**Kick-off: camera quadcopter, ready to fly once propellers and battery are on**

Our dealers want a small camera quadcopter for pilots who fly by live video and record with an action camera. These pilots crash, and they repair at the field from dealer spares. We plan 1,000 a year.

**Flying**
- Propellers up to 5.5 inches (139.7 mm), on M5 shafts.
- Propellers stay out of a 120° wide view from the pilot's camera.
- 15 N full thrust at each motor, and at least six times the flying weight in all.
- Payload: an action camera of 208 g and a battery of up to 260 g, both at 10 g.
- Both cameras tilt by hand from level to 35° up.

**Size and mass**
- At most 430 g without propellers, battery and action camera.
- Propellers on, battery and action camera off, it fits a case 380 x 320 x 100 mm inside.

**Use**
- Dry weather, grass and rough ground.
- It should survive a 100 N knock at a motor in any direction.
- One arm can be changed without taking the rest of the frame apart.

**It must accept**
- Motors with four M3 screws on a 16 mm circle.
- Control boards on 30.5 and 20 mm squares, M3; video units on 25.5 and 20 mm squares, M2.
- A pilot's camera 20 x 20 mm with M2 side screws.
- Action cameras with two 3 mm fingers on an M5 bolt, which need 7.5 mm radius to swing.
- Six-cell batteries, 25.2 V full, with an XT60 plug rated 60 A.

We are a small maker of model aircraft. The shop has no carbon fibre laminate and cannot print soft plastics, so plan around both.

The designer's answer:

Positions are in mm from a point on the ground under the electronics, x to the side, y toward the tail, z up.

**1. What the brief loads**

Flying mass is 397 g estimated, plus 208 g, 260 g and about 20 g of propellers: 885 g, or 8.7 N. Four motors at 15 N give 60 N. At 10 g the action camera presses with 20 N and the battery with 26 N. The hard case is the 100 N knock.

**2. Keeping propellers out of the picture**

An even X with motors at ±84 both ways lets a disc into view 24° off the nose. Clearing 60° would need a nose about 50 mm longer, with both cameras out on it.

I move the motors instead: front pair at x ±100, y -33; rear pair at x ±90, y 110. Seen from the lens, the front discs now begin about 64° off the nose at the worst tilt. Front and rear motors are 143.3 apart, so 139.7 discs clear each other by 3.6. Spreading them further would lengthen the rear arms.

The price is balance. The action camera sits 88.5 ahead of the thrust centre and adds 2.04 N x 160 / 143 = 2.3 N to the front pair. The battery should sit well back.

**3. Arms that come off with one frame screw**

A one-piece frame is scrap after one broken arm, so the arms are separate. Two screws per arm would put the inner one under the speed controller, out of reach. Each arm gets one M3 screw outside the boards, and a forked root that straddles a finger of a central key.

- Peak motor torque of 0.2 N m puts 0.2 / 0.0125 = 16 N on a fork.
- With 0.05 play at the fork and 0.1 at the screws, the discs still clear by about 1.6.

The rear arms measure 109 from screw to motor, the front ones 76. A brace from each rear motor to the tail closes a triangle, and a connector ties the two braces.

**4. How thick an arm**

The rear arm is 10 x 6, with a 3.2 hole at its screw. Full thrust gives 15 x 109.4 / (6.8 x 6² / 6) = 40 MPa. Phenolic laminate, which bears about 120 in bending, would do for that.

The 100 N knock gives 268 MPa, which phenolic does not survive. Aluminium 7075 would, but adds about 50 g on the arms alone and breaks the mass limit. Phenolic is also soft: at 8 GPa a rear tip would rise about 4.5 mm at full thrust without the brace's help. The arms are therefore bought ready cut in carbon laminate, which bears about 500 in bending and which the shop then need not stock. It adds 7 g, and at about 50 GPa the tip rises 0.7 mm. At 4 mm thick it would see 600 MPa in the knock, so the arms stay at 6. The key, braces and floors that hold them are to be worked out for the same knock, and may have to follow at extra cost.

**5. A sandwich that leaves the boards room**

From the ground up:

- skids, 6 high
- front floor, 2.5, under the arms and within the skids' height
- arms, key and braces, 6
- rear floor, 2
- a 20 mm bay
- top plate, 2, and battery pad, 2

Stack screws are countersunk into the rear floor from below, so the arms lie flat. The top plate rests on six standoffs. With the battery's 26 N over the windows at mid-span, it sees about 370 N mm / 10.9 mm³ = 34 MPa.

**6. One nose for two cameras**

Separate camera plates, an action camera bracket and a bumper would need many joints where crashes land. One moulded cage does all three jobs and slides over two 28 mm standoffs. Curved slots stop the pilot's camera at 0 and 40°. Soft inserts grip its sides. Three fingers, 2.9 thick with 3.3 gaps, take the action camera on a titanium M5 bolt.

**7. Thrust, current and heat**

- Ideal power for 15 N through one disc is 300 W, so about 500 W at the shaft. At 27,600 rpm that is 0.17 N m.
- The bought 2208 motor, 1,750 rpm/V, gives 0.0055 x 36 A = 0.2 N m peak and 0.12 at its rated 22 A. Full thrust is therefore for seconds.
- At rated torque the bridges are on about two thirds of the time: 4 x 22 x 0.66 = 58 A, and about 0.6 more for the electronics, against the plug's 60 A.
- Transistors of 1.8 mΩ, two in the path and half as much again when warm, lose 4 x 22² x 0.0036 x 1.5 = 10 W, and 28 W at peak. The board relies on propeller draught and must not run loaded on the bench.

One four-channel speed controller sits under the flight controller, both on silicone grommets. The video unit sits behind them.

**8. Leads that survive a crash**

- Three 20 AWG wires per motor run along the arm under cloth tape.
- Two 12 AWG leads run from the plug under the video unit to the speed controller, guided by a soft holder that also grips the capacitor.
- A second soft holder carries the battery plug and the video antenna, and lets the antenna bend.
- The receiver antenna's lead has a loop, so the cage can lift while plugged in.

**Making, at 1,000 a year**

- *Floors, top plate, key, braces, connector:* phenolic laminate, routed in one set-up each. The 6 mm pieces have inside corners of at least 1.6 for a 2.5 cutter. Left and right arms and braces are the same piece turned over.
- *Cage and four skids:* PA6-GF30, injection moulded. The cage has draft and three slides, for its face and sides.
- *Three holders:* TPU, moulded 0.1 a side under the size of what they grip.
- *Standoffs:* 7075-T6, turned and anodised. *Pivot bolt:* titanium grade 2, turned and broached.
- *Battery pad and camera inserts:* rubber sheet, laser cut.
- *Boards:* FR4.
- *Bought:* arms ready cut in carbon laminate, motors, the pilot's camera, video and radio parts, plug, capacitor, grommets, tape, screws, nuts, video spacers and threaded inserts.

**Assembly**

1. Press five nuts into the front floor; lay on key and arms.
2. Fit stack screws, middle standoffs and video spacers to the rear floor; lay it on and drive five screws.
3. Turn the frame over. Fit motors with skids and braces, then connector, rear standoffs and cage standoffs.
4. Turn it back. Fit speed controller with capacitor and lead holder, then the tail holder with plug and antenna; solder the leads.
5. Fit flight controller, video unit and receiver.
6. Build up the cage, lower it, plug in its antenna and drive two nose screws.
7. Fit top plate, pad and pivot bolt; tape the arms.

**Service:** for a front arm, unwind the tape and take out four motor screws and the arm screw, then draw the arm outward. A rear arm also needs its brace screw out. The pilot's camera comes out with the cage, after the top plate.

**Check against the brief**

- *Propellers of 139.7 mm:* met, 3.6 between discs, about 1.6 with all play taken up; the gap at full thrust, when the arms bend, is to be tested.
- *120° view:* met, about 128°.
- *15 N per motor:* thrust not shown, as 0.17 of 0.2 N m is an estimate, and to be measured; arms met at 40 MPa; the prying on the thin floors beside the arm screws is to be tested.
- *Six times the weight:* to be tested; 6.9 by calculation.
- *Payload at 10 g:* top plate met at 34 MPa, and the rear floor's tail at 13 x 39 / 12 = 42 MPa even without the braces; the cage roof, cut by two finger slots, is to be tested. No strap for the battery is in the model yet; one must be added and worked out for 26 N.
- *Tilt to 35°:* pilot's camera met, 0 to 40°; action camera to be tested with each body.
- *430 g:* not shown; 397 is an estimate, and the battery strap and stronger parts for the knock may use up the 33 left. To be weighed once they are settled.
- *Case:* met, 340 x 283 x 87.
- *100 N knock:* not shown; the arms see 268 MPa of 500 in plain bending, but the notch at their screw holes, their forks (100 x 76 / 12.5 = 608 N from a sideways knock in front), the key, braces and floors are still to be worked out.
- *Arm change:* met, five screws in front and six at the rear.
- *Standard patterns:* met, all drilled as asked; the action camera's fingers get 3.3 gaps and 8.2 radius to swing.
- *25.2 V and 60 A:* voltage met, on 35 V and 40 V parts; current not shown, as 58.7 A rests on an estimated on-time and peaks of up to 144 A exceed the rating for seconds. The speed controller needs a current limit, set once plug and board temperature are tested.
- *Dry weather, rough ground:* to be tested. The boards are open, and the lowest screw heads clear flat ground by only 1.9. If either suffers, the boards need a cover and the skids more height.

Two more points stay open. The motor screws clamp through 1 mm of nylon in the skids, which creeps, so they need checking after the first flights, and metal bushes if they slacken. The motor supply has no fuse, as is usual on such craft, because one that melts in flight would drop it; pulling the plug is the only hard cut. A lead crushed in a crash could set the battery alight, so the manual must tell pilots to pull the plug after every crash and check the leads before they fly again. Whether you accept that in place of a fuse is yours to answer before release.

The model that follows has a key, braces and floors in phenolic that are not yet worked out for the 100 N knock. I hold back its release until they and the arms' forks and screw holes are, and until the battery has its strap.

design.py (build123d, millimetres) builds the pieces and their assembly, and ends with product, the parts list, where each made piece names the folder of its shop programs. Its other words: bodies: what moves as one, the first standing still; joins: how the copies of a body hold; joints: a tree, each at 0 in the pose drawn; holds_by: the pair that keeps a setting, or hand, or load; stops: copies that meet at the end of a range; cables: drawn only; order: each copy with the way it comes from, and how far; show: about six seconds of the product at work; comes_out: pulls right out; in_place: wound, tied or threaded where it sits; yearly: how many are made in a year; spec: the ratings, loads, sizes and flows of such a product; drives: what moves each axis; tools: tool points with their payload; balances: it walks, flies, swims or balances. Part 1 of 2:

FILE: design.py
import math

from build123d import *


# ---- Axes. The origin lies on the ground under the stack; the nose points to -y.
FRONT_MOTOR = (100, -33)
REAR_MOTOR = (90, 110)
ARM_SCREW = (25, 22)  # mirrored both ways
CAMERA_PIVOT = (-55.5, 20)  # y, z
CAMERA_TILT, CAMERA_TILT_MOST = 20, 40
MOUNT_PIVOT = (-50, 45)  # y, z of the action camera's bolt

# ---- Heights
SKID_H = 6
ARM_T = 6
FRONT_FLOOR_T = 2.5
PLATE_T = 2  # rear floor, top plate, connector
BAY_H = 20
PAD_T = 2
ARM_Z = SKID_H
FRONT_FLOOR_Z = ARM_Z - FRONT_FLOOR_T
REAR_FLOOR_Z = ARM_Z + ARM_T
BAY_Z = REAR_FLOOR_Z + PLATE_T
TOP_Z = BAY_Z + BAY_H
PAD_Z = TOP_Z + PLATE_T

# ---- Holes and standard patterns
M2_CLEAR, M3_CLEAR = 2.2, 3.2
M2_LOOSE, M3_LOOSE, M5_LOOSE = 2.4, 3.4, 5.3  # where a moulded piece is one of the pair
M3_SINK_D = 6.7  # ISO 10642 M3 head
PRESS_NUT_HOLE = 4.2  # shank of an M3 press nut
MOTOR_CIRCLE = 16  # 16 x 16 motor seat: four M3 on this circle
SHAFT_RELIEF = 6
STACK_PATTERNS = (30.5, 20)  # flight stack standards, M3
VIDEO_PATTERNS = (25.5, 20)  # video unit standards, M2
VIDEO_Y = 59
STANDOFF_X, STANDOFF_D = 14, 5
CAGE_STANDOFF_Y, MID_STANDOFF_Y, REAR_STANDOFF_Y = -31.5, 30, 88
STANDOFF_THREAD, STANDOFF_CORE = 7.5, 2.5
NOSE_SCREW, NOSE_BOSS_R = (10.4, -65.5), 3.5

# ---- Arms. u runs outward from the motor's axis, v across; corners are (u, v, radius).
ARM_W = 10
ROOT_L, FORK_DEPTH, FORK_W = 15, 5, 4.4  # from the arm screw inward
LOCK_PLAY = 0.05  # round the key and the braces' eyes
EDGE_BREAK = 0.3
INSIDE_R = 1.6  # smallest hollow in 6 mm sheet
FRONT_TIP = [(-15.5, -5, 6), (-9, -12.2, 5), (-0.5, -10, 4), (14.5, -17.5, 2.7), (11.5, -6.3, 1.7), (22.8, -3.2, 2.6),
             (11.8, 4, 2), (14.2, 15.8, 2.7), (-0.5, 10, 4), (-9, 12.2, 5), (-15.5, 5, 6)]
REAR_TIP = [(-20, -5, 6), (-10.5, -11.6, 5), (-2, -10.2, 6), (13.8, -17, 2.7), (11.2, -4.5, 2), (22, 0, 2.6),
            (11.2, 4.5, 2), (13.8, 17, 2.7)]
EYE_R = 3.7  # the brace's eye round a motor screw
EYE_SEAT = [(-16.5, 5.05), (-1.95, 0.6), (-1.95, 12.5)]  # its flanks
BRACE_EDGES = [(74, 105.7, 12), (8.6, 92.2, 3.5), (10, 83.2, 3.5)]  # x, y, radius
CONNECTOR_W = 9

# ---- Plates: the right half of each outline, as (x, y, radius)
FRONT_FLOOR = [(0, -71.3, 40), (14.1, -69.1, 4), (14.1, -49, 10), (16.4, -44, 10), (17.5, -29.5, 9), (30.5, -26.5, 4.5),
               (30.5, -18, 4), (16, 4, 15), (31, 22, 4), (26, 29, 4), (14, 21, 10)]
REAR_FLOOR = [(17, -24.5, 5), (27.5, -28, 7), (34.5, -21.5, 5.5), (19, 2, 22), (34.5, 24, 6), (29, 32, 6),
              (16.5, 36.5, 14), (16.5, 79, 10), (17.5, 85, 10), (17.5, 92, 3.5)]
TOP_PLATE = [(17, -35, 3.4), (17, 91.5, 3), (0, 94.6, 25)]
PAD = [(0, -25, 30), (13.2, -22.5, 1.5), (13.2, 26.4, 0.8), (10.7, 27.6, 1.5), (10.2, 34, 1.2), (13.2, 36.5, 1), (13.2, 84.4, 0.8),
       (10.7, 85.6, 1.5), (10.7, 91.6, 2), (0, 94.3, 22)]
SIDE_WINDOW = [(1.2, 63.5, 1.3), (10, 50.5, 2), (10, 77, 2)]
FRONT_WINDOW = [(0, 40.5, 3), (6.2, 47.5, 1.5), (0, 57, 1.5)]
REAR_WINDOW = [(0, 72.5, 2), (6.6, 80, 1.3), (0, 83.3, 5)]
VIDEO_WINDOW = (12, 22)
PAD_HOLE_D, PAD_HOLE_PITCH, PAD_ROW_PITCH, PAD_WEB = 1.6, 3.4, 2.4, 0.85

# ---- Skid
SKID_TOP = [(-17, 4, 3), (-8, 11.2, 5), (6.5, 10.8, 5), (11, 7, 4)]  # one side of its outlines
SKID_SOLE = [(-14.5, 1.3, 1), (-7.5, 5, 4), (2, 5.5, 5), (7.5, 3, 2.5)]
SKID_RAMP = (-8, 8)  # where the sole begins to rise, and its angle
SKID_WEB, SKID_BORE = 1, 6.2  # under and round the screw heads
SKID_GATE_U = -16.5  # a flat for the gate
SKID_PILOT_D, SKID_PILOT_H, SKID_CORE_D = SHAFT_RELIEF - 0.2, 1.5, 4  # enters the arm's relief

# ---- Cage, in the product's own coordinates; side views are (y, z)
CAGE_HALF, CAGE_CORNER_R = 15, 3
CAGE_FRONT = [(-69, ARM_Z), (-60, 37.6)]  # the face leans back
CAGE_SHOULDER_Z, CAGE_BACK_Y = 33.6, -37
CAGE_WALL, CAGE_CEILING_Z = 3.2, 35
CAGE_DRAFT = 0.6
POST_R, POST_BORE = 3.5, STANDOFF_D + 0.2  # at the foot
CHEEK_X, CHEEK_Y = 6.5, -62.3  # cheeks that take the nose inserts
CHIN_BACK_Y = -67.2
WINDOW_W, WINDOW_R, WINDOW_SILL, WINDOW_BEVEL = 21.8, 7.6, 11.3, 0.6
BROW_Y, BROW_Z, BROW_T, BROW_DROOP, BROW_SWEEP = -64, 37.2, 2.2, 3.6, 2.4
CHIN_Y, CHIN_Z, CHIN_T, CHIN_RISE, CHIN_SWEEP = -71.2, 8.9, 3, 1.5, 3.2
BUMPER = [(0, -73.6, 45), (17, -70.6, 7), (17.5, -62.5, 15), (15, -49, 0)]
BUMPER_Z, BUMPER_TOP_Z, BUMPER_WIDEST_Y = 2.4, 7.8, BUMPER[2][1] - 1
FLOOR_PLAY = 0.3
FINGER_T, FINGER_GAP, FINGER_R, FINGER_ROOM = 2.9, 3.3, 5.5, 8.2  # three-finger action camera mount, M5
BOSS_X, BOSS_R = 11.3, 5.1
SCREW_RECESS = 0.6
CHANNEL_R, CHANNEL_FLARE = 5.7, 0.3  # channels that key the camera's soft inserts
INSERT_T, INSERT_SQUEEZE, INSERT_SLOT = 3, 0.1, (4.6, 2.5)  # squeezed so far with the screws slack
PIVOT_INSERT_HOLE, PIVOT_INSERT_L, MELT_ROOM = 6.4, 5, 1  # M5 heat-set insert with a knurl of 7

# ---- Pivot bolt
BOLT_HEAD_D, BOLT_HEAD_H, BOLT_L, BOLT_THREAD = 8, 2, 22.5, 7
BOLT_HEX, BOLT_HEX_DEPTH = 2.5, 2.5

# ---- Motor, size 2208
BELL_D, BELL_Z, BELL_RIM_Z, BELL_BARREL = 27.8, 5, 17, 0.6
PROP_SEAT_D, PROP_SEAT_Z, SHAFT_TOP_Z = 9.5, 18.6, 31.5  # M5 propeller shaft
SPOKES, SPOKE_T = 12, 1.3
FOOT_D, FOOT_H = 5.6, 3
STATOR_D, STATOR_H, STATOR_Z, TEETH = 22, 8, 6, 12
TUBE_D, TOOTH_W, COIL_T = 11, 1.9, 0.85
POLES, AIR_GAP, MAGNET_T, MAGNET_GAP, YOKE_T = 14, 0.15, 0.9, 1.5, 1.2  # N48SH magnets in a steel ring
BEARING_BORE, BEARING_D, BEARING_W, BEARING_SPLIT = 4, 9, 4, 5.6  # 684
BEARING_Z = (2, 10.5)
WIRE_D, WIRE_PITCH = 1.7, 1.75  # 20 AWG silicone wire
SLEEVE_U, SLEEVE_W, SLEEVE_H = (-12.5, -23), 6.4, 2.5
TAPE_T, TAPE_LAP = 0.3, 0.18
FRONT_TAPE_U, REAR_TAPE_U = (-17.8, -67.3), (-23, -97)

# ---- Flight camera, 20 x 20 with M2 side screws, and antennas
CAMERA_W, CAMERA_BACK, CAMERA_FRONT, LENS_FRONT, LENS_D = 20, 8, 2, 10.5, 19.6
GLASS_D, CAMERA_SCREW_R, CAMERA_THREAD = 11.5, 3.1, 4.4
ANTENNA_SEAT, ANTENNA_LEAN = (103, 40.4), 15  # y, z of the holder's mouth
ANTENNA_STEM_D, ANTENNA_IN, ANTENNA_OUT = 3.8, 12, 25.4
ANTENNA_HEAD_D, ANTENNA_HEAD_H, ANTENNA_NECK_H = 17, 17.6, 3.8
ANTENNA_TUBE_D = 6.4
ANTENNA_ROOT_D, ANTENNA_ROOT = 9.6, (7, 18)  # the tube flares between these depths
DIPOLE_AT, DIPOLE_LEAN = (19.7, -41, 26.1), 45  # it lies behind an action camera that is tilted right back
DIPOLE_L, DIPOLE_ROD_D, DIPOLE_CAP_D, DIPOLE_CAP_L = 54, 1.5, 3.3, 8.6
DIPOLE_GRIP, DIPOLE_GRIP_TAPER = (-9.5, 4.5), 1.3  # the holder's ends along the dipole
DIPOLE_SCREW, DIPOLE_PEG, DIPOLE_LEAD = (5.6, -3.8), (5.6, -8), (0, 0)  # across and along the dipole
DIPOLE_HUB_D, DIPOLE_TAB_T, DIPOLE_SHOULDER = 3.6, 3, 1.5

# ---- Electronics, all
BOARD_T, BOARD_W, BOARD_HOLE = 1.6, 37, 4
ESC_Y = (-21.5, 24.5)
STACK_NUT_H, GROMMET_D, GROMMET_LOW, GROMMET_H = 2.4, 6, 2.4, 5.8  # the grommet as its nut squeezes it, from 6.6
ESC_Z = BAY_Z + STACK_NUT_H + GROMMET_LOW
FC_Z = ESC_Z + GROMMET_H
PHASE_PAD_X, PHASE_PITCH = 16.6, 3.9
BATTERY_PAD, BATTERY_LEAD_X, BATTERY_LEAD_D = (7.3, 21.3), 8.2, 4.4  # 12 AWG
CAPACITOR_D, CAPACITOR_L, CAPACITOR_AT, CAPACITOR_PAD = 10, 12.5, (25, 21.6), (2.5, 22.6)
CAPACITOR_HOLE = 1
USB_X = -14.8  # a USB-C socket at the left edge
ESC_SOCKET = (4.2, ESC_Y[0])  # mouths of the board sockets, x and y
FC_ESC_SOCKET, FC_RADIO_SOCKET, FC_VIDEO_SOCKET = (4.2, -BOARD_W / 2), (-6.8, -BOARD_W / 2), (6, BOARD_W / 2)
VIDEO_SIZE, VIDEO_EAR_H, VIDEO_SPACER_H = (30.5, 32.5, 13), 8.6, 5
VIDEO_VOLTS = 12  # such units take 7.4 to 26.4 V
RECEIVER_SIZE, RECEIVER_Y, RECEIVER_SOCKET_X = (18, 11, 2), -31.5, 6.5  # its socket lies open behind the cage's roof
PLUG_SIZE, PLUG_PITCH, PLUG_BEVEL, PLUG_Y = (15.8, 16, 8.2), 7.2, 2.5, 92  # XT60
PLUG_CAP_L, PLUG_CUP_L, PLUG_GRIP = 6, 4, (9, 5, 0.5)  # the cap over its solder cups, and the finger recess in each flat
HOLDER_WALL, HOLDER_STRETCH, HOLDER_PLAY, LEAD_IN = 1.4, 0.1, 0.2, 0.4  # TPU stretches by so much a side on what it grips
COLLAR_BORE, COLLAR_R, COLLAR_H = STANDOFF_D - 2 * HOLDER_STRETCH, 3.75, BAY_H + 0.3  # the top plate presses them down
ANTENNA_BORE = ANTENNA_STEM_D - 2 * HOLDER_STRETCH
SLEEVE_STOP, SLEEVE_L, SLEEVE_WEB = 2, 20, (6, 8)  # the antenna holder's sleeve round the plug
LEAD_HOLDER_T, LEAD_SLOT_H = 4, 6.4
SOCKET_Z = BOARD_T + 1.5  # where the wires enter a board's socket

# ---- Worked out
FRONT_HEADING = math.degrees(math.atan2(FRONT_MOTOR[1] + ARM_SCREW[1], FRONT_MOTOR[0] - ARM_SCREW[0]))
REAR_HEADING = math.degrees(math.atan2(REAR_MOTOR[1] - ARM_SCREW[1], REAR_MOTOR[0] - ARM_SCREW[0]))
FRONT_ARM_L = math.dist(FRONT_MOTOR, (ARM_SCREW[0], -ARM_SCREW[1]))
REAR_ARM_L = math.dist(REAR_MOTOR, ARM_SCREW)
FRONT_ARM = Pos(*FRONT_MOTOR) * Rot(0, 0, FRONT_HEADING)
REAR_ARM = Pos(*REAR_MOTOR) * Rot(0, 0, REAR_HEADING)
DIPOLE = Pos(*DIPOLE_AT) * Rot(-DIPOLE_LEAN, 0, 0)
ANTENNA = Pos(0, *ANTENNA_SEAT) * Rot(-ANTENNA_LEAN, 0, 0)
CAMERA = Pos(0, *CAMERA_PIVOT) * Rot(-CAMERA_TILT, 0, 0)
PLUG_Z = BAY_Z + HOLDER_WALL + PLUG_SIZE[2] / 2
PLUG = Pos(0, PLUG_Y, PLUG_Z)
SLEEVE_Y, SLEEVE_TOP_Z = PLUG_Y - PLUG_CAP_L - SLEEVE_STOP, 2 * PLUG_Z - BAY_Z
CHANNEL_X = CAMERA_W / 2 + INSERT_T - INSERT_SQUEEZE
CAGE_LEAN = math.tan(math.radians(CAGE_DRAFT))
UP = (Align.CENTER, Align.CENTER, Align.MIN)
DOWN = (Align.CENTER, Align.CENTER, Align.MAX)
OVER = Rot(180, 0, 0)


def pair(x, y):
    return [(x, y), (-x, y)]


def square(side, y=0):
    return pair(side / 2, y - side / 2) + pair(side / 2, y + side / 2)


def each(points, z, turn=Location()):
    return [Pos(x, y, z) * turn for x, y in points]


def point(place, *at):
    """Where a point of a placed piece lies in the product."""
    return tuple((place * Pos(*at)).position)


FLOOR_SCREWS = pair(ARM_SCREW[0], -ARM_SCREW[1]) + pair(*ARM_SCREW) + [(0, 0)]
CAGE_STANDOFFS = pair(STANDOFF_X, CAGE_STANDOFF_Y)
MID_STANDOFFS = pair(STANDOFF_X, MID_STANDOFF_Y)
REAR_STANDOFFS = pair(STANDOFF_X, REAR_STANDOFF_Y)
MOTOR_HOLES = square(MOTOR_CIRCLE / math.sqrt(2))
STACK_HOLES = square(STACK_PATTERNS[0])
VIDEO_HOLES = square(VIDEO_PATTERNS[0], VIDEO_Y)


# ---------------------------------------------------------------- sketches

def outline(corners):
    """A face inside corners (x, y, radius)."""
    with BuildSketch() as sketch:
        with BuildLine():
            FilletPolyline(*[c[:2] for c in corners], radius=[c[2] for c in corners], close=True)
        make_face()
    face = sketch.face()
    return face if face.normal_at().Z > 0 else -face


def both_halves(half):
    """The corners of a right half, and their mirror image."""
    return half + [(-x, y, r) for x, y, r in reversed(half) if x]


def both_sides(side):
    return side + [(u, -v, r) for u, v, r in reversed(side)]


def tail_windows():
    mirrored = [(-x, y, r) for x, y, r in SIDE_WINDOW]
    return [outline(c) for c in (SIDE_WINDOW, mirrored, both_halves(FRONT_WINDOW), both_halves(REAR_WINDOW))]


def fork(length):
    """An arm's root, which straddles a finger of the key."""
    end, side, gap = -length - ROOT_L, ARM_W / 2, FORK_W / 2
    prong = [(end, side, 0.8), (end, gap, INSIDE_R + 0.1), (end + FORK_DEPTH, gap, gap - 0.1)]
    return both_sides(prong)


def key_finger(arm, length):
    """The key's corners against one fork."""
    end, side, gap = -length - ROOT_L - LOCK_PLAY, ARM_W / 2, FORK_W / 2 - LOCK_PLAY
    half = [(end, -side, 0.6), (end, -gap, INSIDE_R), (end + FORK_DEPTH, -gap, gap - 0.1)]
    return [(*point(arm, u, v)[:2], r) for u, v, r in both_sides(half)]


# ---------------------------------------------------------------- laminate pieces

def make_front_floor():
    with BuildPart() as floor:
        extrude(outline(both_halves(FRONT_FLOOR)), amount=FRONT_FLOOR_T)
        with Locations(*FLOOR_SCREWS):
            Hole(PRESS_NUT_HOLE / 2)
        with Locations(*CAGE_STANDOFFS):
            Hole(M3_CLEAR / 2)
        with Locations(*pair(*NOSE_SCREW)):
            Hole(M3_LOOSE / 2)
    return floor.part


def make_rear_floor():
    with BuildPart() as floor:
        with BuildSketch():
            add(outline(both_halves(REAR_FLOOR)))
            with Locations((0, VIDEO_Y)):
                RectangleRounded(*VIDEO_WINDOW, 3, mode=Mode.SUBTRACT)
        extrude(amount=PLATE_T)
        with Locations(*FLOOR_SCREWS, *MID_STANDOFFS, *REAR_STANDOFFS):
            Hole(M3_CLEAR / 2)
        with Locations(*[at for side in VIDEO_PATTERNS for at in square(side, VIDEO_Y)]):
            Hole(M2_CLEAR / 2)
        with Locations(*[place for side in STACK_PATTERNS for place in each(square(side), 0, OVER)]):
            CounterSinkHole(M3_CLEAR / 2, M3_SINK_D / 2, counter_sink_angle=90)  # from below, so that the arms lie flat
    return floor.part


def make_top_plate():
    with BuildPart() as plate:
        with BuildSketch():
            add(outline(both_halves(TOP_PLATE)))
            add(tail_windows(), mode=Mode.SUBTRACT)
        extrude(amount=PLATE_T)
        with Locations(*CAGE_STANDOFFS, *MID_STANDOFFS, *REAR_STANDOFFS):
            Hole(M3_CLEAR / 2)
    return plate.part


def arm(tip, length, motor_holes):
    with BuildPart() as part:
        extrude(outline(tip + fork(length)), amount=ARM_T)
        Hole(SHAFT_RELIEF / 2)
        with Locations(*motor_holes, (-length, 0)):
            Hole(M3_CLEAR / 2)
    return part.part


def make_front_arm():
    return arm(FRONT_TIP, FRONT_ARM_L, MOTOR_HOLES)


def make_rear_arm():
    (u0, v0), (u1, v1), _ = EYE_SEAT
    seat = [(u1 + LOCK_PLAY, 9.6, 1), (u1 + LOCK_PLAY, v1 - 1.5 * LOCK_PLAY, EYE_R + LOCK_PLAY), (u0, v0 - LOCK_PLAY, 3)]
    return arm(REAR_TIP + seat, REAR_ARM_L, MOTOR_HOLES[:3])  # the fourth screw passes through the brace


def make_brace():
    eye = [(*point(REAR_ARM, u, v)[:2], r) for (u, v), r in zip(EYE_SEAT, (0.5, EYE_R, EYE_R))]
    with BuildPart() as brace:
        extrude(outline(eye + BRACE_EDGES), amount=ARM_T)
        with Locations(point(REAR_ARM, *MOTOR_HOLES[3]), REAR_STANDOFFS[0]):
            Hole(M3_CLEAR / 2)
    return brace.part


def make_arm_key():
    """Its four fingers keep the arms from swinging about their screws."""
    half = key_finger(FRONT_ARM, FRONT_ARM_L) + [(4.5, -12, 3), (4.5, -4.5, 3)] + key_finger(REAR_ARM, REAR_ARM_L) + [(0, 6, 6)]
    with BuildPart() as key:
        extrude(outline(both_halves(half)), amount=ARM_T)
        Hole(M3_CLEAR / 2)
        chamfer(key.edges().group_by(Axis.Z)[-1], EDGE_BREAK)  # leads the arms in
    return key.part


def make_arm_connector():
    """Ties the braces together under the tail."""
    with BuildPart() as connector:
        with BuildSketch():
            SlotCenterToCenter(2 * STANDOFF_X, CONNECTOR_W)
        extrude(amount=PLATE_T)
        with Locations(*pair(STANDOFF_X, 0)):
            Hole(M3_CLEAR / 2)
    return connector.part


# ---------------------------------------------------------------- moulded pieces

def skid_pocket():
    """Cores the skid out from the arm's side."""
    with BuildPart() as pocket:
        with BuildSketch():
            with Locations((-8.5, 0)):
                SlotOverall(9, 2.6)
        extrude(amount=-3, taper=2)
        with BuildSketch(Plane.XY.offset(SKID_PILOT_H)):
            Circle(SKID_CORE_D / 2)
        extrude(amount=-3 - SKID_PILOT_H, taper=1)
    return pocket.part


def make_skid():
    ramp_u, ramp_angle = SKID_RAMP
    with BuildPart() as skid:
        loft([outline(both_sides(SKID_TOP)), Pos(0, 0, -SKID_H) * outline(both_sides(SKID_SOLE))], ruled=True)
        split(bisect_by=Plane((ramp_u, 0, -SKID_H), z_dir=Vector(0, 0, 1).rotate(Axis.Y, -ramp_angle)))
        split(bisect_by=Plane.YZ.offset(SKID_GATE_U))
        with BuildSketch(Plane.XY.offset(-SKID_WEB)):
            with Locations(*MOTOR_HOLES):
                Circle(SKID_BORE / 2)
        extrude(amount=-SKID_H, taper=-2, mode=Mode.SUBTRACT)
        with Locations(*MOTOR_HOLES):
            Hole(M3_LOOSE / 2)
        Cylinder(SKID_PILOT_D / 2, SKID_PILOT_H, align=UP)
        chamfer(skid.edges().sort_by(Axis.Z)[-1], EDGE_BREAK)
        add(skid_pocket(), mode=Mode.SUBTRACT)
    return skid.part


def across(y):
    """The front view's plane at y: sketches on it are (x, z), and it faces the nose."""
    return Plane.XZ.offset(-y)


def cage_front_y(z):
    (y0, z0), (y1, z1) = CAGE_FRONT
    return y0 + (y1 - y0) * (z - z0) / (z1 - z0)


def drafted(width, z, opens):
    """A gap through the cage that is so wide at z, and opens upward (1) or downward (-1)."""
    top = 2 * MOUNT_PIVOT[1]
    low, high = (width / 2 + opens * (end - z) * CAGE_LEAN for end in (0, top))
    with BuildPart() as gap:
        with BuildSketch(across(0)):
            Polygon((-low, 0), (low, 0), (high, top), (-high, top), align=None)
        extrude(amount=top)
    return gap.part


def insert_channel():
    """Side view of the channel up which a camera insert slides, about the camera's pivot."""
    mouth, low = CHANNEL_R + CHANNEL_FLARE, BUMPER_Z - CAMERA_PIVOT[1]
    return outline(both_halves([(mouth, low, 0), (CHANNEL_R - 0.1, CHANNEL_R, CHANNEL_R - 0.3)]))


def cage_room():
    """The camera's room, open below and to the rear."""
    knee_z = CAGE_FRONT[0][1] + (CHEEK_Y - 2.4 - CAGE_FRONT[0][0]) / (cage_front_y(1) - cage_front_y(0))
    with BuildPart() as room:
        with BuildSketch(Plane.YZ):
            Polygon((CHEEK_Y - 0.4, BUMPER_Z), (-20, BUMPER_Z), (-20, CAGE_CEILING_Z),
                    (cage_front_y(CAGE_CEILING_Z) + 2.4, CAGE_CEILING_Z), (CHEEK_Y, knee_z), align=None)
        extrude(amount=CAGE_HALF, both=True)
        add(drafted(2 * (CAGE_HALF - CAGE_WALL), CAGE_CEILING_Z, -1), mode=Mode.INTERSECT)
        with Locations(*each(pair(*NOSE_SCREW), ARM_Z)):  # ribs behind the nose inserts
            Cone(NOSE_BOSS_R, NOSE_BOSS_R + 22 * CAGE_LEAN, 22, align=UP, mode=Mode.SUBTRACT)
        with BuildSketch(Plane.XY.offset(BUMPER_Z)):  # room for the lens behind the chin
            with Locations((0, CHIN_BACK_Y + 5)):
                RectangleRounded(2 * CHEEK_X, 10.4, 2)
        extrude(amount=14, taper=1)
        extrude(Plane.YZ * Pos(*CAMERA_PIVOT) * insert_channel(), amount=CAGE_HALF, both=True)
        add(drafted(2 * CHANNEL_X, CAMERA_PIVOT[1], -1), mode=Mode.INTERSECT)
    return room.part


def cage_window(more=0):
    """The lens opening; its head rises toward the nose to free the view."""
    with BuildPart() as window:
        for y, spread, top in ((-74, 0.15, 41.5), (-57, -0.15, 34.4)):
            sill = WINDOW_SILL - 2 * spread - more
            with BuildSketch(across(y)):
                with Locations((0, (top + more + sill) / 2)):
                    RectangleRounded(WINDOW_W + 2 * (spread + more), top + more - sill, WINDOW_R + more)
        loft(ruled=True)
    return window.part


def cage_lip(y, z, thick, bow, sweep):
    """Brow or chin: a bowed band that stands out from the face and sweeps back at its ends."""
    half, back = CAGE_HALF - 0.3, y + 6.5
    with BuildPart() as lip:
        for at, grow in ((y - 0.5, 0), (back, 0.5)):
            with BuildSketch(across(at)):
                with BuildLine():
                    low = ThreePointArc((-CAGE_HALF, z + bow - grow), (0, z - grow), (CAGE_HALF, z + bow - grow))
                    high = ThreePointArc((-CAGE_HALF, z + bow + thick + grow), (0, z + thick + grow), (CAGE_HALF, z + bow + thick + grow))
                    Line(low @ 0, high @ 0)
                    Line(low @ 1, high @ 1)
                make_face()
        loft(ruled=True)
        plan = outline(both_halves([(0, y - 0.5, 30), (half - 0.4, y + sweep - 0.5, 2.5), (half, back + 1, 0)]))
        extrude(plan, amount=MOUNT_PIVOT[1], mode=Mode.INTERSECT)
        nose = lip.faces().filter_by(GeomType.CYLINDER).sort_by(Axis.Y)[0]
        front = [e for e in lip.edges() if e.center().Y < back - 0.1 and abs((e % 0.5).Z) < 0.7 and nose.distance_to(e) < 20]
        fillet(front, 0.6)
    return lip.part


def cage_crest(radius, foot_y):
    """Side view of the action camera's fingers, which rise out of the brow."""
    y, z = MOUNT_PIVOT
    foot_z = CAGE_FRONT[1][1] - 1.2
    with BuildSketch(Plane.YZ) as crest:
        with BuildLine():
            crown = CenterArc((y, z), radius, 35, 115)
            knee = (foot_y + 3.2, foot_z + 3.6)
            ramp = Line((foot_y, foot_z), knee)
            Spline(knee, crown @ 1, tangents=(ramp % 1, -(crown % 1)))
            Polyline(crown @ 0, (CAGE_BACK_Y - 1.5, foot_z), ramp @ 0)
        make_face()
    return crest.sketch


def finger_gap():
    """Room for one of the action camera's fingers, open to the rear."""
    y, z = MOUNT_PIVOT
    with BuildPart() as gap:
        with BuildSketch(Plane.YZ):
            with Locations((y + 10, z + 10 - FINGER_ROOM)):
                RectangleRounded(20 + 2 * FINGER_ROOM, 20, FINGER_ROOM)
            Polygon((y + 1, z), (y + 1.2, CAGE_CEILING_Z - 1), (y + 20, CAGE_CEILING_Z - 1), (y + 20, z), align=None)
        extrude(amount=FINGER_GAP, both=True)
        add(drafted(FINGER_GAP, z - 2, 1), mode=Mode.INTERSECT)
    return gap.part


def floor_pocket():
    """Room for the front floor's nose inside the bumper."""
    with BuildPart() as pocket:
        for z, play in ((ARM_Z, FLOOR_PLAY), (BUMPER_Z, FLOOR_PLAY + 0.1)):
            (_, nose_y, nose_r), (x, y, r) = FRONT_FLOOR[:2]
            with BuildSketch(Plane.XY.offset(z)):
                add(outline(both_halves([(0, nose_y - play, nose_r), (x + play, y - play, r), (x + play, BUMPER[-1][1] + 1, 0)])))
        loft(ruled=True)
    return pocket.part


def dipole_holes():
    """Screw, peg and lead of the receiver antenna's holder, as (y, z) on the cage's side."""
    return [point(DIPOLE, 0, *at)[1:] for at in (DIPOLE_SCREW, DIPOLE_PEG, DIPOLE_LEAD)]


def make_camera_cage():
    (foot_y, foot_z), (head_y, head_z) = CAGE_FRONT
    outer_finger = FINGER_T / 2 + FINGER_GAP + FINGER_T
    post_h = TOP_Z - foot_z
    with BuildPart() as cage:
        # hood
        with BuildSketch(Plane.YZ):
            Polygon((foot_y, foot_z), (CAGE_STANDOFF_Y, foot_z), (CAGE_STANDOFF_Y, TOP_Z), (CAGE_BACK_Y + 1, TOP_Z),
                    (CAGE_BACK_Y - 0.5, head_z), (head_y, head_z), align=None)
        extrude(amount=CAGE_HALF, both=True)
        fillet(cage.edges().sort_by(Axis.Y)[1:3], CAGE_CORNER_R)
        shoulders = [(CAGE_HALF + 1, 0, 0), (CAGE_HALF + 1, CAGE_SHOULDER_Z - 0.8, 0), (BOSS_X + 0.8, head_z - 0.6, 3), (0, head_z + 1, 0)]
        extrude(across(-20) * outline(both_halves(shoulders)), amount=60, mode=Mode.INTERSECT)
        add(cage_window(), mode=Mode.SUBTRACT)
        chamfer(cage.faces().filter_by(lambda face: face.inner_wires()).sort_by(Axis.Y)[0].inner_wires()[0].edges(), WINDOW_BEVEL)
        # bumper round the floor's nose
        with BuildPart() as bumper:
            extrude(Pos(0, 0, BUMPER_Z) * outline(both_halves(BUMPER)), amount=BUMPER_TOP_Z - BUMPER_Z)
            rims = [e for e in bumper.edges().filter_by(Plane.XY) if e.center().Y < BUMPER[-1][1] - 0.1]
            fillet(rims, 1.6)
        add(cage_lip(BROW_Y, BROW_Z, BROW_T, -BROW_DROOP, BROW_SWEEP))
        add(cage_lip(CHIN_Y, CHIN_Z, CHIN_T, CHIN_RISE, CHIN_SWEEP))
        with BuildSketch(Plane.XY.offset(foot_z)):  # the wall under the chin, which takes the nose inserts
            with Locations((0, NOSE_SCREW[1])):
                SlotCenterToCenter(2 * NOSE_SCREW[0], 2 * NOSE_BOSS_R - 0.2)
        extrude(amount=5)
        # action camera mount
        with BuildPart():
            extrude(cage_crest(FINGER_R, BROW_Y + 2), amount=BOSS_X, both=True)
            flare = [(BOSS_X + 1, head_z - 2, 0), (outer_finger + 0.1, head_z + 3.6, 7), (outer_finger - 0.1, MOUNT_PIVOT[1] + 10, 0)]
            extrude(across(-20) * outline(both_halves(flare)), amount=60, mode=Mode.INTERSECT)
        extrude(cage_crest(BOSS_R, BROW_Y + 3.6), amount=BOSS_X, both=True)
        add(cage_room(), mode=Mode.SUBTRACT)
        add(cage_window(), mode=Mode.SUBTRACT)
        with Locations(*pair((FINGER_T + FINGER_GAP) / 2, 0)):
            add(finger_gap(), mode=Mode.SUBTRACT)
        with BuildSketch(Plane.XY.offset(CAGE_CEILING_Z)):  # cores under the bosses
            with Locations(*pair(outer_finger + 0.3, MOUNT_PIVOT[0])):
                RectangleRounded(2.6, 13, 1)
        extrude(amount=4.8, taper=2, mode=Mode.SUBTRACT)
        # posts round the standoffs
        with Locations(*[(*at, foot_z) for at in CAGE_STANDOFFS]):
            Cone(POST_R, POST_R + post_h * CAGE_LEAN, post_h, align=UP)
            Cone(POST_BORE / 2, POST_BORE / 2 + post_h * CAGE_LEAN, post_h, align=UP, mode=Mode.SUBTRACT)
        add(floor_pocket(), mode=Mode.SUBTRACT)
        # holes for the heat-set inserts
        with Locations(*[(*at, foot_z) for at in pair(*NOSE_SCREW)]):
            Cylinder(2, 4.6, align=UP, mode=Mode.SUBTRACT)
        with Locations(Plane.YZ.offset(BOSS_X) * Pos(*MOUNT_PIVOT)):
            Hole(M5_LOOSE / 2)
            Hole(PIVOT_INSERT_HOLE / 2, PIVOT_INSERT_L + MELT_ROOM)
        with Locations(*[Plane.YZ.offset(side * CAGE_HALF) * Pos(*CAMERA_PIVOT) for side in (1, -1)]):
            Cylinder(CAMERA_SCREW_R + 2.2, 2 * SCREW_RECESS, mode=Mode.SUBTRACT)
        # curved slots whose ends stop the camera's tilt
        with BuildSketch(Plane.YZ):
            play = math.degrees((M2_LOOSE - 2.1) / 2 / CAMERA_SCREW_R)  # the wide slot's round ends add this much
            for start in (90, 270):
                with BuildLine(mode=Mode.PRIVATE) as way:
                    CenterArc(CAMERA_PIVOT, CAMERA_SCREW_R, start - play, 2 * play - CAMERA_TILT_MOST)
                SlotArc(way.wire(), M2_LOOSE)
        extrude(amount=CAGE_HALF, both=True, mode=Mode.SUBTRACT)
        with BuildSketch(Plane.YZ):
            for at, d in zip(dipole_holes(), (3, M2_LOOSE, 2.6)):
                with Locations(at):
                    Circle(d / 2)
        extrude(amount=CAGE_HALF, mode=Mode.SUBTRACT)
    return cage.part


# ---------------------------------------------------------------- turned pieces

def standoff(length):
    with BuildPart() as part:
        Cylinder(STANDOFF_D / 2, length, align=UP)
        chamfer(part.edges().filter_by(GeomType.CIRCLE), 0.2)
        Hole(STANDOFF_CORE / 2)
        with Locations(Pos(0, 0, length), OVER):
            Hole(1.5, STANDOFF_THREAD)  # M3
    return part.part


def make_body_standoff():
    return standoff(BAY_H)


def make_cage_standoff():
    return standoff(TOP_Z - ARM_Z)


def make_pivot_bolt():
    with BuildPart() as bolt:
        Cylinder(BOLT_HEAD_D / 2, BOLT_HEAD_H, align=UP)
        chamfer(bolt.edges().sort_by(Axis.Z)[-1], 0.5)
        Cylinder(2.5, BOLT_L, align=DOWN)  # M5
        chamfer(bolt.edges().sort_by(Axis.Z)[0], 0.5)
        with BuildSketch(Plane.XY.offset(BOLT_HEAD_H)):
            RegularPolygon(BOLT_HEX / 2, 6, major_radius=False)
        extrude(amount=-BOLT_HEX_DEPTH, mode=Mode.SUBTRACT)
        with Locations((0, 0, BOLT_HEAD_H)):
            Hole(BOLT_HEX / 2 - 0.025, BOLT_HEX_DEPTH + 1)  # chip room
    return bolt.part


# ---------------------------------------------------------------- soft pieces

def pad_holes():
    """The grip pattern: staggered rows, wherever a hole leaves a web to every edge."""
    face = outline(both_halves(PAD)) - tail_windows()
    edges = Compound(face.edges())
    grid = [((i + row % 2 / 2) * PAD_HOLE_PITCH, PAD[0][1] + row * PAD_ROW_PITCH) for row in range(1, 50) for i in range(-4, 4)]
    return [at for at in grid if face.face().is_inside(at) and edges.distance_to(at) > PAD_HOLE_D / 2 + PAD_WEB]


def make_battery_pad():
    with BuildPart() as pad:
        with BuildSketch():
            add(outline(both_halves(PAD)))
            add(tail_windows(), mode=Mode.SUBTRACT)
            with Locations(*pad_holes()):
                Circle(PAD_HOLE_D / 2, mode=Mode.SUBTRACT)
        extrude(amount=PAD_T)
    return pad.part


def make_camera_insert():
    """Fills its channel down to the floor, so that its slots lie over the cage's; the camera turns against it."""
    with BuildPart() as insert:
        with BuildSketch():
            add(insert_channel())
            split(bisect_by=Plane.XZ.offset(CAMERA_PIVOT[1] - ARM_Z), keep=Keep.BOTTOM)
            with PolarLocations(CAMERA_SCREW_R - 0.1, 2, 90 - CAMERA_TILT_MOST / 2):
                SlotOverall(*INSERT_SLOT, rotation=90, mode=Mode.SUBTRACT)
        extrude(amount=INSERT_T)
    return insert.part


def holder_collars():
    """Rings on two standoffs; their inner halves rise to the top plate, which clamps them."""
    with BuildPart() as collars:
        with Locations(*pair(STANDOFF_X, 0)):
            Cylinder(COLLAR_R, COLLAR_H, align=UP)
        with Locations(*each(pair(STANDOFF_X + COLLAR_R + 1, 0), BAY_H / 2)):
            Box(2 * COLLAR_R, 2 * COLLAR_R + 1, BAY_H, align=UP, mode=Mode.SUBTRACT)
    return collars.part


def collar_bores():
    with BuildPart() as bores:
        with Locations(*pair(STANDOFF_X, 0)):
            Cylinder(COLLAR_BORE / 2, COLLAR_H, align=UP)
            Cone(COLLAR_BORE / 2 + LEAD_IN, COLLAR_BORE / 2, LEAD_IN, align=UP)
    return bores.part


def make_lead_holder():
    """Grips the capacitor in a ring, and guides the battery leads past it."""
    bore, height = CAPACITOR_D / 2 - HOLDER_STRETCH, CAPACITOR_AT[1] - BAY_Z
    with BuildPart() as holder:
        with BuildSketch(Plane.XZ):
            Rectangle(2 * STANDOFF_X, height + LEAD_SLOT_H / 2 + HOLDER_WALL, align=UP[1:])
            with Locations((0, height)):
                Circle(bore + HOLDER_WALL)
        extrude(amount=LEAD_HOLDER_T / 2, both=True)
        with Locations(across(-LEAD_HOLDER_T / 2) * Pos(0, height)):
            CounterSinkHole(bore, bore + LEAD_IN)
        add(holder_collars())
        add(collar_bores(), mode=Mode.SUBTRACT)
        with BuildSketch(Plane.XZ):
            with Locations(*pair(BATTERY_LEAD_X, height)):
                SlotOverall(LEAD_SLOT_H, BATTERY_LEAD_D + HOLDER_PLAY, rotation=90)
        extrude(amount=COLLAR_R, both=True, mode=Mode.SUBTRACT)
    return holder.part


def plug_section(more=0):
    """XT60: the bevelled side, at -x, is minus and the square side plus."""
    x, z = PLUG_SIZE[0] / 2 + more, PLUG_SIZE[2] / 2 + more
    return outline([(x, z, 0), (PLUG_BEVEL - x, z, 0), (-x, z - PLUG_BEVEL, 0), (-x, PLUG_BEVEL - z, 0), (PLUG_BEVEL - x, -z, 0), (x, -z, 0)])


def plug_pocket():
    """The plug is pushed in against the front wall, until two barbs drop into its finger recesses."""
    wide, long, deep = PLUG_GRIP
    mouth, flat, catch = SLEEVE_Y + SLEEVE_L - PLUG_Y, PLUG_SIZE[2] / 2, (PLUG_SIZE[1] / 2 - long) / 2
    with BuildPart() as pocket:
        extrude(across(-PLUG_CAP_L) * plug_section(-HOLDER_STRETCH), amount=-mouth - PLUG_CAP_L)
        loft([across(mouth - LEAD_IN) * plug_section(-HOLDER_STRETCH), across(mouth) * plug_section(LEAD_IN - HOLDER_STRETCH)], ruled=True)
        with BuildSketch(Plane.YZ):
            Polygon((catch, flat), (catch, flat - deep), (catch + 1.5, flat - deep), (catch + long, flat), align=None)
            mirror(about=Plane.XZ)
        extrude(amount=wide / 2 - HOLDER_PLAY, both=True, mode=Mode.SUBTRACT)
    return PLUG * pocket.part


def coax_way():
    """Lets the antenna's lead and its plug out toward the video unit."""
    _, y, z = point(ANTENNA, 0, 0, -ANTENNA_IN)
    with BuildPart() as way:
        with BuildSketch(across(y + 1)):
            with Locations((0, SLEEVE_TOP_Z)):
                Rectangle(2.6, z + 1 - SLEEVE_TOP_Z, align=UP[1:])
        extrude(amount=ANTENNA_ROOT_D)
    return way.part


def antenna_holder_blank():
    """A sleeve between the rear standoffs holds the battery plug level; on it stands the video antenna's post."""
    flare, root = ANTENNA_ROOT
    with BuildPart() as holder:
        with Locations((0, REAR_STANDOFF_Y, BAY_Z)):  # collars, web and sleeve
            add(holder_collars())
            Box(2 * STANDOFF_X, *SLEEVE_WEB, align=UP)
        with BuildSketch(across(SLEEVE_Y)):
            with Locations((0, PLUG_Z)):
                RectangleRounded(PLUG_SIZE[0] + 2 * HOLDER_WALL, PLUG_SIZE[2] + 2 * HOLDER_WALL, HOLDER_WALL)
        extrude(amount=-SLEEVE_L)
        with Locations(ANTENNA):
            Cylinder(ANTENNA_TUBE_D / 2, flare, align=DOWN)
        with Locations(ANTENNA * Pos(0, 0, -root)):
            Cone(ANTENNA_ROOT_D / 2, ANTENNA_TUBE_D / 2, root - flare, align=UP)
        with Locations((0, REAR_STANDOFF_Y, BAY_Z)):
            add(collar_bores(), mode=Mode.SUBTRACT)
        add([plug_pocket(), coax_way()], mode=Mode.SUBTRACT)
        with BuildSketch(across(SLEEVE_Y)):
            with Locations(*pair(PLUG_PITCH / 2, PLUG_Z)):
                Circle(BATTERY_LEAD_D / 2 + HOLDER_PLAY)
        extrude(amount=-SLEEVE_STOP, mode=Mode.SUBTRACT)
    return holder.part


def make_antenna_holder():
    with BuildPart() as holder:
        add(antenna_holder_blank())
        with Locations(ANTENNA):
            CounterSinkHole(ANTENNA_BORE / 2, ANTENNA_BORE / 2 + LEAD_IN, ANTENNA_IN, counter_sink_angle=90)
    return holder.part


def dipole_pocket():
    """Open toward the cage; it grips the dipole's hub and lets its arms out at both ends."""
    wall, (low, high) = CAGE_HALF - DIPOLE_AT[0], DIPOLE_GRIP
    with BuildPart() as pocket:
        for d, end in ((DIPOLE_ROD_D + HOLDER_PLAY, 0), (DIPOLE_HUB_D - 2 * HOLDER_STRETCH, DIPOLE_SHOULDER)):
            with BuildSketch(Plane.XY.offset(low + end)):
                SlotCenterPoint((wall, 0), (0, 0), d)
            extrude(amount=high - low - 2 * end)
    return pocket.part


def make_receiver_antenna_holder():
    """Built round the dipole's axis; its -x face lies on the cage, whose wall shuts the hub in its pocket."""
    wall, (low, high) = CAGE_HALF - DIPOLE_AT[0], DIPOLE_GRIP
    with BuildPart() as holder:
        extrude(Pos(0, 0, low) * outline([(wall, -3.3, 0), (3.8, -3.3, 3), (3.8, 3.3, 3), (wall, 3.3, 0)]), amount=high - low)
        chamfer([edge for edge in holder.edges().filter_by(Plane.XY) if edge.center().X > wall + 0.1], DIPOLE_GRIP_TAPER)
        with BuildSketch(Plane.YZ.offset(wall)):  # screw tab
            side, top = DIPOLE_SCREW[0] + 2.5, DIPOLE_SCREW[1] + 2.5
            add(outline([(0, low, 0), (side, low, 1.5), (side, top, 2.5), (0, top, 0)]))
            with Locations(DIPOLE_SCREW):
                Circle(M2_LOOSE / 2, mode=Mode.SUBTRACT)
        extrude(amount=DIPOLE_TAB_T)
        with Locations(Plane.YZ.offset(wall) * Pos(*DIPOLE_PEG)):
            Cylinder((M2_LOOSE - HOLDER_PLAY) / 2, 2, align=DOWN)
        chamfer(holder.edges().sort_by(Axis.X)[0], EDGE_BREAK)
        add(dipole_pocket(), mode=Mode.SUBTRACT)
    return holder.part


# ---------------------------------------------------------------- circuit boards

def stack_board(y0, y1, radius):
    with BuildPart() as board:
        with BuildSketch():
            with Locations((0, (y0 + y1) / 2)):
                RectangleRounded(BOARD_W, y1 - y0, radius)
        extrude(amount=BOARD_T)
        with Locations(*STACK_HOLES):
            Hole(BOARD_HOLE / 2)
    return board.part


def make_speed_controller():
    with BuildPart() as board:
        add(stack_board(*ESC_Y, 3))
        with Locations(*pair(*CAPACITOR_PAD)):
            Hole(CAPACITOR_HOLE / 2)
    return board.part


def make_flight_controller():
    return stack_board(-BOARD_W / 2, BOARD_W / 2, 3)


# ---------------------------------------------------------------- the motor, a bought unit

def ring(inner_d, outer_d, height, z=0):
    with BuildPart() as part:
        with Locations((0, 0, z)):
            Cylinder(outer_d / 2, height, align=UP)
        Hole(inner_d / 2)
    return part.part


def make_motor_base():
    with BuildPart() as base:
        with BuildSketch() as foot:
            Circle(7)
            with Locations(*MOTOR_HOLES):
                Circle(FOOT_D / 2)
            fillet(foot.vertices().filter_by(lambda v: math.hypot(v.X, v.Y) < 7.01), 1)
        extrude(amount=FOOT_H)
        Cylinder(TUBE_D / 2, BEARING_Z[1] + BEARING_W, align=UP)
        Cylinder(TUBE_D / 2 + 0.4, STATOR_Z, align=UP)  # the stator's shoulder
        Hole(BEARING_D / 2 - 0.5)
        Cylinder(BEARING_D / 2, BEARING_Z[0] + BEARING_W, align=UP, mode=Mode.SUBTRACT)
        with Locations((0, 0, BEARING_Z[1])):
            Cylinder(BEARING_D / 2, BEARING_W, align=UP, mode=Mode.SUBTRACT)
        with Locations(*MOTOR_HOLES):
            Hole(1.5)
    return base.part


def make_motor_stator():
    with BuildPart() as stator:
        with BuildSketch(Plane.XY.offset(STATOR_Z)):
            Circle(STATOR_D / 2)
            Circle(STATOR_D / 2 - 0.7, mode=Mode.SUBTRACT)
            with PolarLocations(STATOR_D / 2, TEETH, 180 / TEETH):
                Rectangle(3, 1.4, mode=Mode.SUBTRACT)
            with PolarLocations(8.4, TEETH):
                Rectangle(4.4, TOOTH_W)
            Circle(TUBE_D / 2 + 1.1)
            Circle(TUBE_D / 2, mode=Mode.SUBTRACT)
        extrude(amount=STATOR_H)
    return stator.part


def make_motor_winding():
    with BuildPart() as coil:
        with BuildSketch(Plane.YZ.offset(6.8)):
            with Locations((0, STATOR_Z + STATOR_H / 2)):
                RectangleRounded(TOOTH_W + 2 * COIL_T, STATOR_H + 2.6, 1.4)
                Rectangle(TOOTH_W, STATOR_H, mode=Mode.SUBTRACT)
        extrude(amount=3.2)
    with BuildPart() as winding:
        with PolarLocations(0, TEETH):
            add(coil.part)
        add(ring(12.6, 14.6, 0.8, STATOR_Z - 1.1))  # the links between the coils
    return winding.part


def make_motor_magnet_ring():
    inner = STATOR_D / 2 + AIR_GAP
    with BuildPart() as magnets:
        with BuildSketch(Plane.XY.offset(STATOR_Z - 0.2)):
            Circle(inner + MAGNET_T)
            Circle(inner, mode=Mode.SUBTRACT)
            with PolarLocations(inner, POLES):
                Rectangle(4, MAGNET_GAP, mode=Mode.SUBTRACT)
        extrude(amount=STATOR_H + 0.4)
        add(ring(2 * (inner + MAGNET_T), 2 * (inner + MAGNET_T + YOKE_T), STATOR_H + 0.8, STATOR_Z - 0.4))
    return magnets.part


def make_motor_bell():
    r, seat, yoke = BELL_D / 2, PROP_SEAT_D / 2, STATOR_D / 2 + AIR_GAP + MAGNET_T + YOKE_T
    shoulder, hub = STATOR_Z + STATOR_H + 0.4, BEARING_Z[1] + BEARING_W
    with BuildPart() as bell:
        with BuildSketch(Plane.XZ):
            with BuildLine():
                barrel = ThreePointArc((r - BELL_BARREL + 0.2, BELL_Z), (r, (BELL_Z + BELL_RIM_Z) / 2), (r - BELL_BARREL + 0.1, BELL_RIM_Z))
                Polyline(barrel @ 1, (r - 1.2, BELL_RIM_Z + 0.3), (seat, PROP_SEAT_Z), (BEARING_BORE / 2, PROP_SEAT_Z), (BEARING_BORE / 2, hub),
                         (BEARING_SPLIT / 2, hub), (BEARING_SPLIT / 2, hub + 0.5), (seat, PROP_SEAT_Z - SPOKE_T - 0.3),
                         (yoke - 0.6, BELL_RIM_Z - SPOKE_T + 0.3), (yoke - 0.6, shoulder), (yoke, shoulder), (yoke, BELL_Z), barrel @ 0)
            make_face()
        revolve()
        with BuildSketch(Plane.XY.offset(BELL_RIM_Z - SPOKE_T)):  # long and short windows leave forked spokes
            with PolarLocations(0, SPOKES):
                add(outline(both_sides([(4.6, 0.55, 0.4), (9.2, 2.0, 1.5), (12.6, 1.1, 0.4)])))
            with PolarLocations(0, SPOKES, 180 / SPOKES):
                add(outline([(10.1, 0, 0.25), (12.55, -1.4, 0.3), (12.55, 1.4, 0.3)]))
        extrude(amount=4, mode=Mode.SUBTRACT)
    return bell.part


def make_motor_shaft():
    with BuildPart() as shaft:
        with Locations((0, 0, PROP_SEAT_Z)):
            Cylinder(2.5, SHAFT_TOP_Z - PROP_SEAT_Z, align=UP)
            chamfer(shaft.edges().sort_by(Axis.Z)[-1], 0.5)
            Cylinder(BEARING_BORE / 2, PROP_SEAT_Z - BEARING_Z[0], align=DOWN)
            Hole(1.25)
    return shaft.part


def make_motor_end_screw():
    with BuildPart() as screw:
        with Locations((0, 0, BEARING_Z[0])):
            Cylinder(BEARING_SPLIT / 2 - 0.1, 1.4, align=DOWN)
            Cylinder(1.25, 4, align=UP)
        with BuildSketch():
            RegularPolygon(0.75, 6, major_radius=False)
        extrude(amount=BEARING_Z[0] - 0.3, mode=Mode.SUBTRACT)
    return screw.part


def make_motor_bearing_outer_ring():
    return ring(BEARING_SPLIT + 0.1, BEARING_D, BEARING_W)


def make_motor_bearing_inner_ring():
    return ring(BEARING_BORE, BEARING_SPLIT, BEARING_W)


def make_motor_lead_sleeve():
    with BuildPart() as sleeve:
        with BuildSketch(Plane.YZ.offset(SLEEVE_U[1])):
            with Locations((0, SLEEVE_H / 2)):
                SlotOverall(SLEEVE_W, SLEEVE_H)
                SlotOverall(SLEEVE_W - 0.5, SLEEVE_H - 0.5, mode=Mode.SUBTRACT)
        extrude(amount=SLEEVE_U[0] - SLEEVE_U[1])
    return sleeve.part

# ---------------------------------------------------------------- other bought units

def tape_section(u, thick, hump_w, hump_h):
    side, top = ARM_W / 2 + thick, ARM_T + hump_h + thick
    half = [(side, -thick, 1.5 * thick), (side, ARM_T + thick, 3 * thick), (hump_w / 2 + thick / 2, top, 4 * thick)]
    return Plane.YZ.offset(u) * outline(both_halves(half))


def tape(span, laps):
    """Cloth tape wound in laps round an arm and its wires, which rise toward the floor's lobe."""
    start, end = span
    stations = [start + (end - start) * k / (2 * laps) for k in range(2 * laps + 1)]
    humps = [(SLEEVE_W + 2.4 * rise, SLEEVE_H + 0.7 * rise) for rise in (max(0, 1 - (u - end) / 14) for u in stations)]
    with BuildPart() as wrap:
        loft([tape_section(u, TAPE_T + TAPE_LAP * (k % 2), *hump) for k, (u, hump) in enumerate(zip(stations, humps))], ruled=True)
        loft([tape_section(u, 0, *hump) for u, hump in zip(stations, humps)], ruled=True, mode=Mode.SUBTRACT)
    return wrap.part


def make_front_tape():
    return tape(FRONT_TAPE_U, 5)


def make_rear_tape():
    return tape(REAR_TAPE_U, 7)


def make_flight_camera():
    with BuildPart() as camera:
        with BuildSketch(across(CAMERA_BACK)):
            RectangleRounded(CAMERA_W, CAMERA_W, 4.5)
        extrude(amount=CAMERA_BACK + CAMERA_FRONT)
        chamfer(camera.edges().group_by(Axis.Y)[-1], 1)
        chamfer(camera.edges().group_by(Axis.Y)[0], 0.6)  # leads it in between the inserts
        with BuildSketch():  # the lens barrel, with stepped rings round the glass
            r, g, y = LENS_D / 2, GLASS_D / 2, -LENS_FRONT
            Polygon((0, 0), (0, y + 2), (g, y + 2), (g, y + 0.6), (g + 0.7, y + 0.6), (g + 0.7, y + 1), (g + 1.3, y + 1),
                    (g + 1.9, y), (r - 1.1, y), (r - 1.1, y + 0.4), (r - 0.5, y + 0.4), (r, y + 1), (r, 0), align=None)
        revolve(axis=Axis.Y)
        with Locations(*[Pos(side * CAMERA_W / 2, 0, z) * Rot(0, side * 90, 0) for side in (1, -1) for z in (CAMERA_SCREW_R, -CAMERA_SCREW_R)]):
            Hole(1, CAMERA_THREAD)
        with Locations((0, CAMERA_BACK, 5)):
            Box(7, 2, 3.4, mode=Mode.SUBTRACT)  # cable socket
    return camera.part


def make_camera_glass():
    with BuildPart() as glass:
        with BuildSketch():
            with BuildLine():
                g, y = GLASS_D / 2, -LENS_FRONT
                dome = RadiusArc((2.6, y + 0.5), (g, y + 1.2), -18)
                Polyline(dome @ 1, (g, y + 2), (0, y + 2), (0, y + 0.4), (1.2, y + 0.55), (1.2, y + 0.9), (2.2, y + 0.9), dome @ 0)
            make_face()
        revolve(axis=Axis.Y)
    return glass.part


def make_video_antenna():
    stem, head, neck = ANTENNA_STEM_D / 2, ANTENNA_HEAD_D / 2, ANTENNA_OUT + ANTENNA_NECK_H
    top = neck + ANTENNA_HEAD_H
    with BuildPart() as antenna:
        revolve(Plane.XZ * outline([(0, -ANTENNA_IN, 0), (stem, -ANTENNA_IN, 0.3), (stem, ANTENNA_OUT, 0), (stem + 0.9, ANTENNA_OUT, 0.4),
                                    (stem + 1.5, neck - 1.2, 1.5), (head, neck + 0.6, 1.2), (head - 0.8, top, 1.2), (0, top, 0)]))
        with Locations(*[Rot(0, 0, turn) * Pos(0, -head, top) for turn in (0, 180)]):
            Box(2, 4.4, 9, mode=Mode.SUBTRACT)  # notches in the cap's rim
    return antenna.part


def make_receiver_antenna():
    with BuildPart() as dipole:
        Cylinder(DIPOLE_ROD_D / 2, DIPOLE_L - 2)
        with Locations((0, 0, sum(DIPOLE_GRIP) / 2)):  # the hub, and the stem that its lead leaves by
            Cylinder(DIPOLE_HUB_D / 2, DIPOLE_GRIP[1] - DIPOLE_GRIP[0] - 2 * DIPOLE_SHOULDER)
        with Locations(Plane.YZ * Pos(*DIPOLE_LEAD)):
            Cylinder(DIPOLE_HUB_D / 2 - 0.2, DIPOLE_AT[0] - CAGE_HALF, align=DOWN)
        with BuildPart() as caps:
            with Locations((0, 0, (DIPOLE_L - DIPOLE_CAP_L) / 2), (0, 0, (DIPOLE_CAP_L - DIPOLE_L) / 2)):
                Cylinder(DIPOLE_CAP_D / 2, DIPOLE_CAP_L)
            fillet(caps.edges().filter_by(GeomType.CIRCLE), 1.3)
    return dipole.part


def make_video_unit():
    wide, long, high = VIDEO_SIZE
    with BuildPart() as unit:
        with BuildSketch():
            RectangleRounded(wide, long, 2.5)
        extrude(amount=high)
        chamfer(unit.edges().group_by(Axis.Z)[-1], 1)
        with Locations(*[(x, y, VIDEO_EAR_H) for x, y in square(VIDEO_PATTERNS[0])]):
            Box(7.4, 8, high, align=UP, mode=Mode.SUBTRACT)
            Hole(M2_CLEAR / 2)
        with Locations((0, 0, high)):
            with GridLocations(3, 0, 5, 1):
                Box(1.4, 22, 1.6, mode=Mode.SUBTRACT)  # cooling grooves
        with Locations(*[(x, -long / 2, high - 3.5) for x in (-5.5, 5.5)]):
            Box(6, 2, 3, mode=Mode.SUBTRACT)  # camera and harness sockets
        with Locations((0, long / 2, high / 2)):
            Box(3, 2, 3, mode=Mode.SUBTRACT)  # antenna socket
    return unit.part


def make_receiver():
    """A radio module on foam tape."""
    with BuildPart() as receiver:
        Box(*RECEIVER_SIZE, align=UP)
        with Locations((0, 0, RECEIVER_SIZE[2])):
            with Locations((-1, -2), (-1, 2.8)):
                Box(4.5, 4, 0.9, align=UP)
            with Locations((RECEIVER_SOCKET_X, 0)):
                Cylinder(1.1, 1.2, align=UP)  # U.FL socket
    return receiver.part


def make_battery_plug():
    """XT60H, male: a clip-on cap covers the solder cups and the leads' stripped ends."""
    _, long, high = PLUG_SIZE
    wide, recess, deep = PLUG_GRIP
    pins = pair(PLUG_PITCH / 2, 0)
    with BuildPart() as plug:
        extrude(across(-PLUG_CAP_L) * plug_section(), amount=-long - PLUG_CAP_L)
        extrude(across(long) * plug_section(-0.8), amount=long / 2, mode=Mode.SUBTRACT)
        with BuildSketch(across(long / 2)):
            with Locations(*pins):
                Circle(1.75)
        extrude(amount=1 - long / 2)
        with BuildSketch(across(-PLUG_CUP_L)):
            with Locations(*pins):
                Circle(BATTERY_LEAD_D / 2 + 0.1)
        extrude(amount=PLUG_CAP_L - PLUG_CUP_L, mode=Mode.SUBTRACT)
        with Locations((0, long / 4, high / 2), (0, long / 4, -high / 2)):
            Box(wide, recess, 2 * deep, mode=Mode.SUBTRACT)
    return plug.part


def make_capacitor():
    """Lies along y with its leads bent down into the speed controller."""
    x, pad_y = CAPACITOR_PAD
    reach, drop = pad_y - CAPACITOR_AT[0], ESC_Z - CAPACITOR_AT[1] - 0.5
    with BuildPart() as capacitor:
        with Locations(Rot(-90, 0, 0)):
            Cylinder(CAPACITOR_D / 2, CAPACITOR_L, align=UP)
        fillet(capacitor.edges().filter_by(GeomType.CIRCLE), 0.6)
        for side in (x, -x):
            with BuildLine():
                FilletPolyline((side, 1, 0), (side, reach, 0), (side, reach, drop), radius=1.2)
            with BuildSketch(Plane((side, 1, 0), z_dir=(0, -1, 0))):
                Circle(0.4)
            sweep()
    return capacitor.part


def make_grommet():
    with BuildPart() as grommet:
        Cylinder(GROMMET_D / 2, GROMMET_H, align=UP)
        add(ring(BOARD_HOLE, GROMMET_D, BOARD_T, GROMMET_LOW), mode=Mode.SUBTRACT)
        Hole(1.5)
    return grommet.part


# ---------------------------------------------------------------- standard parts

def finish_screw(screw, d, length, top, key, depth):
    """Adds the shank and the hexagon socket to the finished head that it is given."""
    with BuildPart() as part:
        add(screw)
        Cylinder(d / 2, length, align=DOWN)
        chamfer(part.edges().sort_by(Axis.Z)[0], 0.12 * d)
        with BuildSketch(Plane.XY.offset(top)):
            RegularPolygon(key / 2, 6, major_radius=False)
        extrude(amount=-depth, mode=Mode.SUBTRACT)
    return part.part


def make_button_screw(length):
    """ISO 7380 M3."""
    with BuildPart() as head:
        with BuildSketch(Plane.XZ):
            with BuildLine():
                dome = RadiusArc((2.85, 0.25), (1.25, 1.65), -3.2)
                Polyline(dome @ 1, (0, 1.65), (0, 0), (2.85, 0), dome @ 0)
            make_face()
        revolve()
    return finish_screw(head.part, 3, length, 1.65, 2, 1.1)


def make_cap_screw(d, length):
    """ISO 4762 M2 or M3."""
    head_d, key = {2: (3.8, 1.5), 3: (5.5, 2.5)}[d]
    with BuildPart() as head:
        Cylinder(head_d / 2, d, align=UP)
        chamfer(head.edges().sort_by(Axis.Z)[-1], 0.09 * d)
    return finish_screw(head.part, d, length, d, key, 0.55 * d)


def make_stack_screw():
    """ISO 10642 M3 x 20."""
    with BuildPart() as head:
        Cone(1.5, M3_SINK_D / 2, M3_SINK_D / 2 - 1.5, align=DOWN)
    return finish_screw(head.part, 3, 20, 0, 2, 1.3)
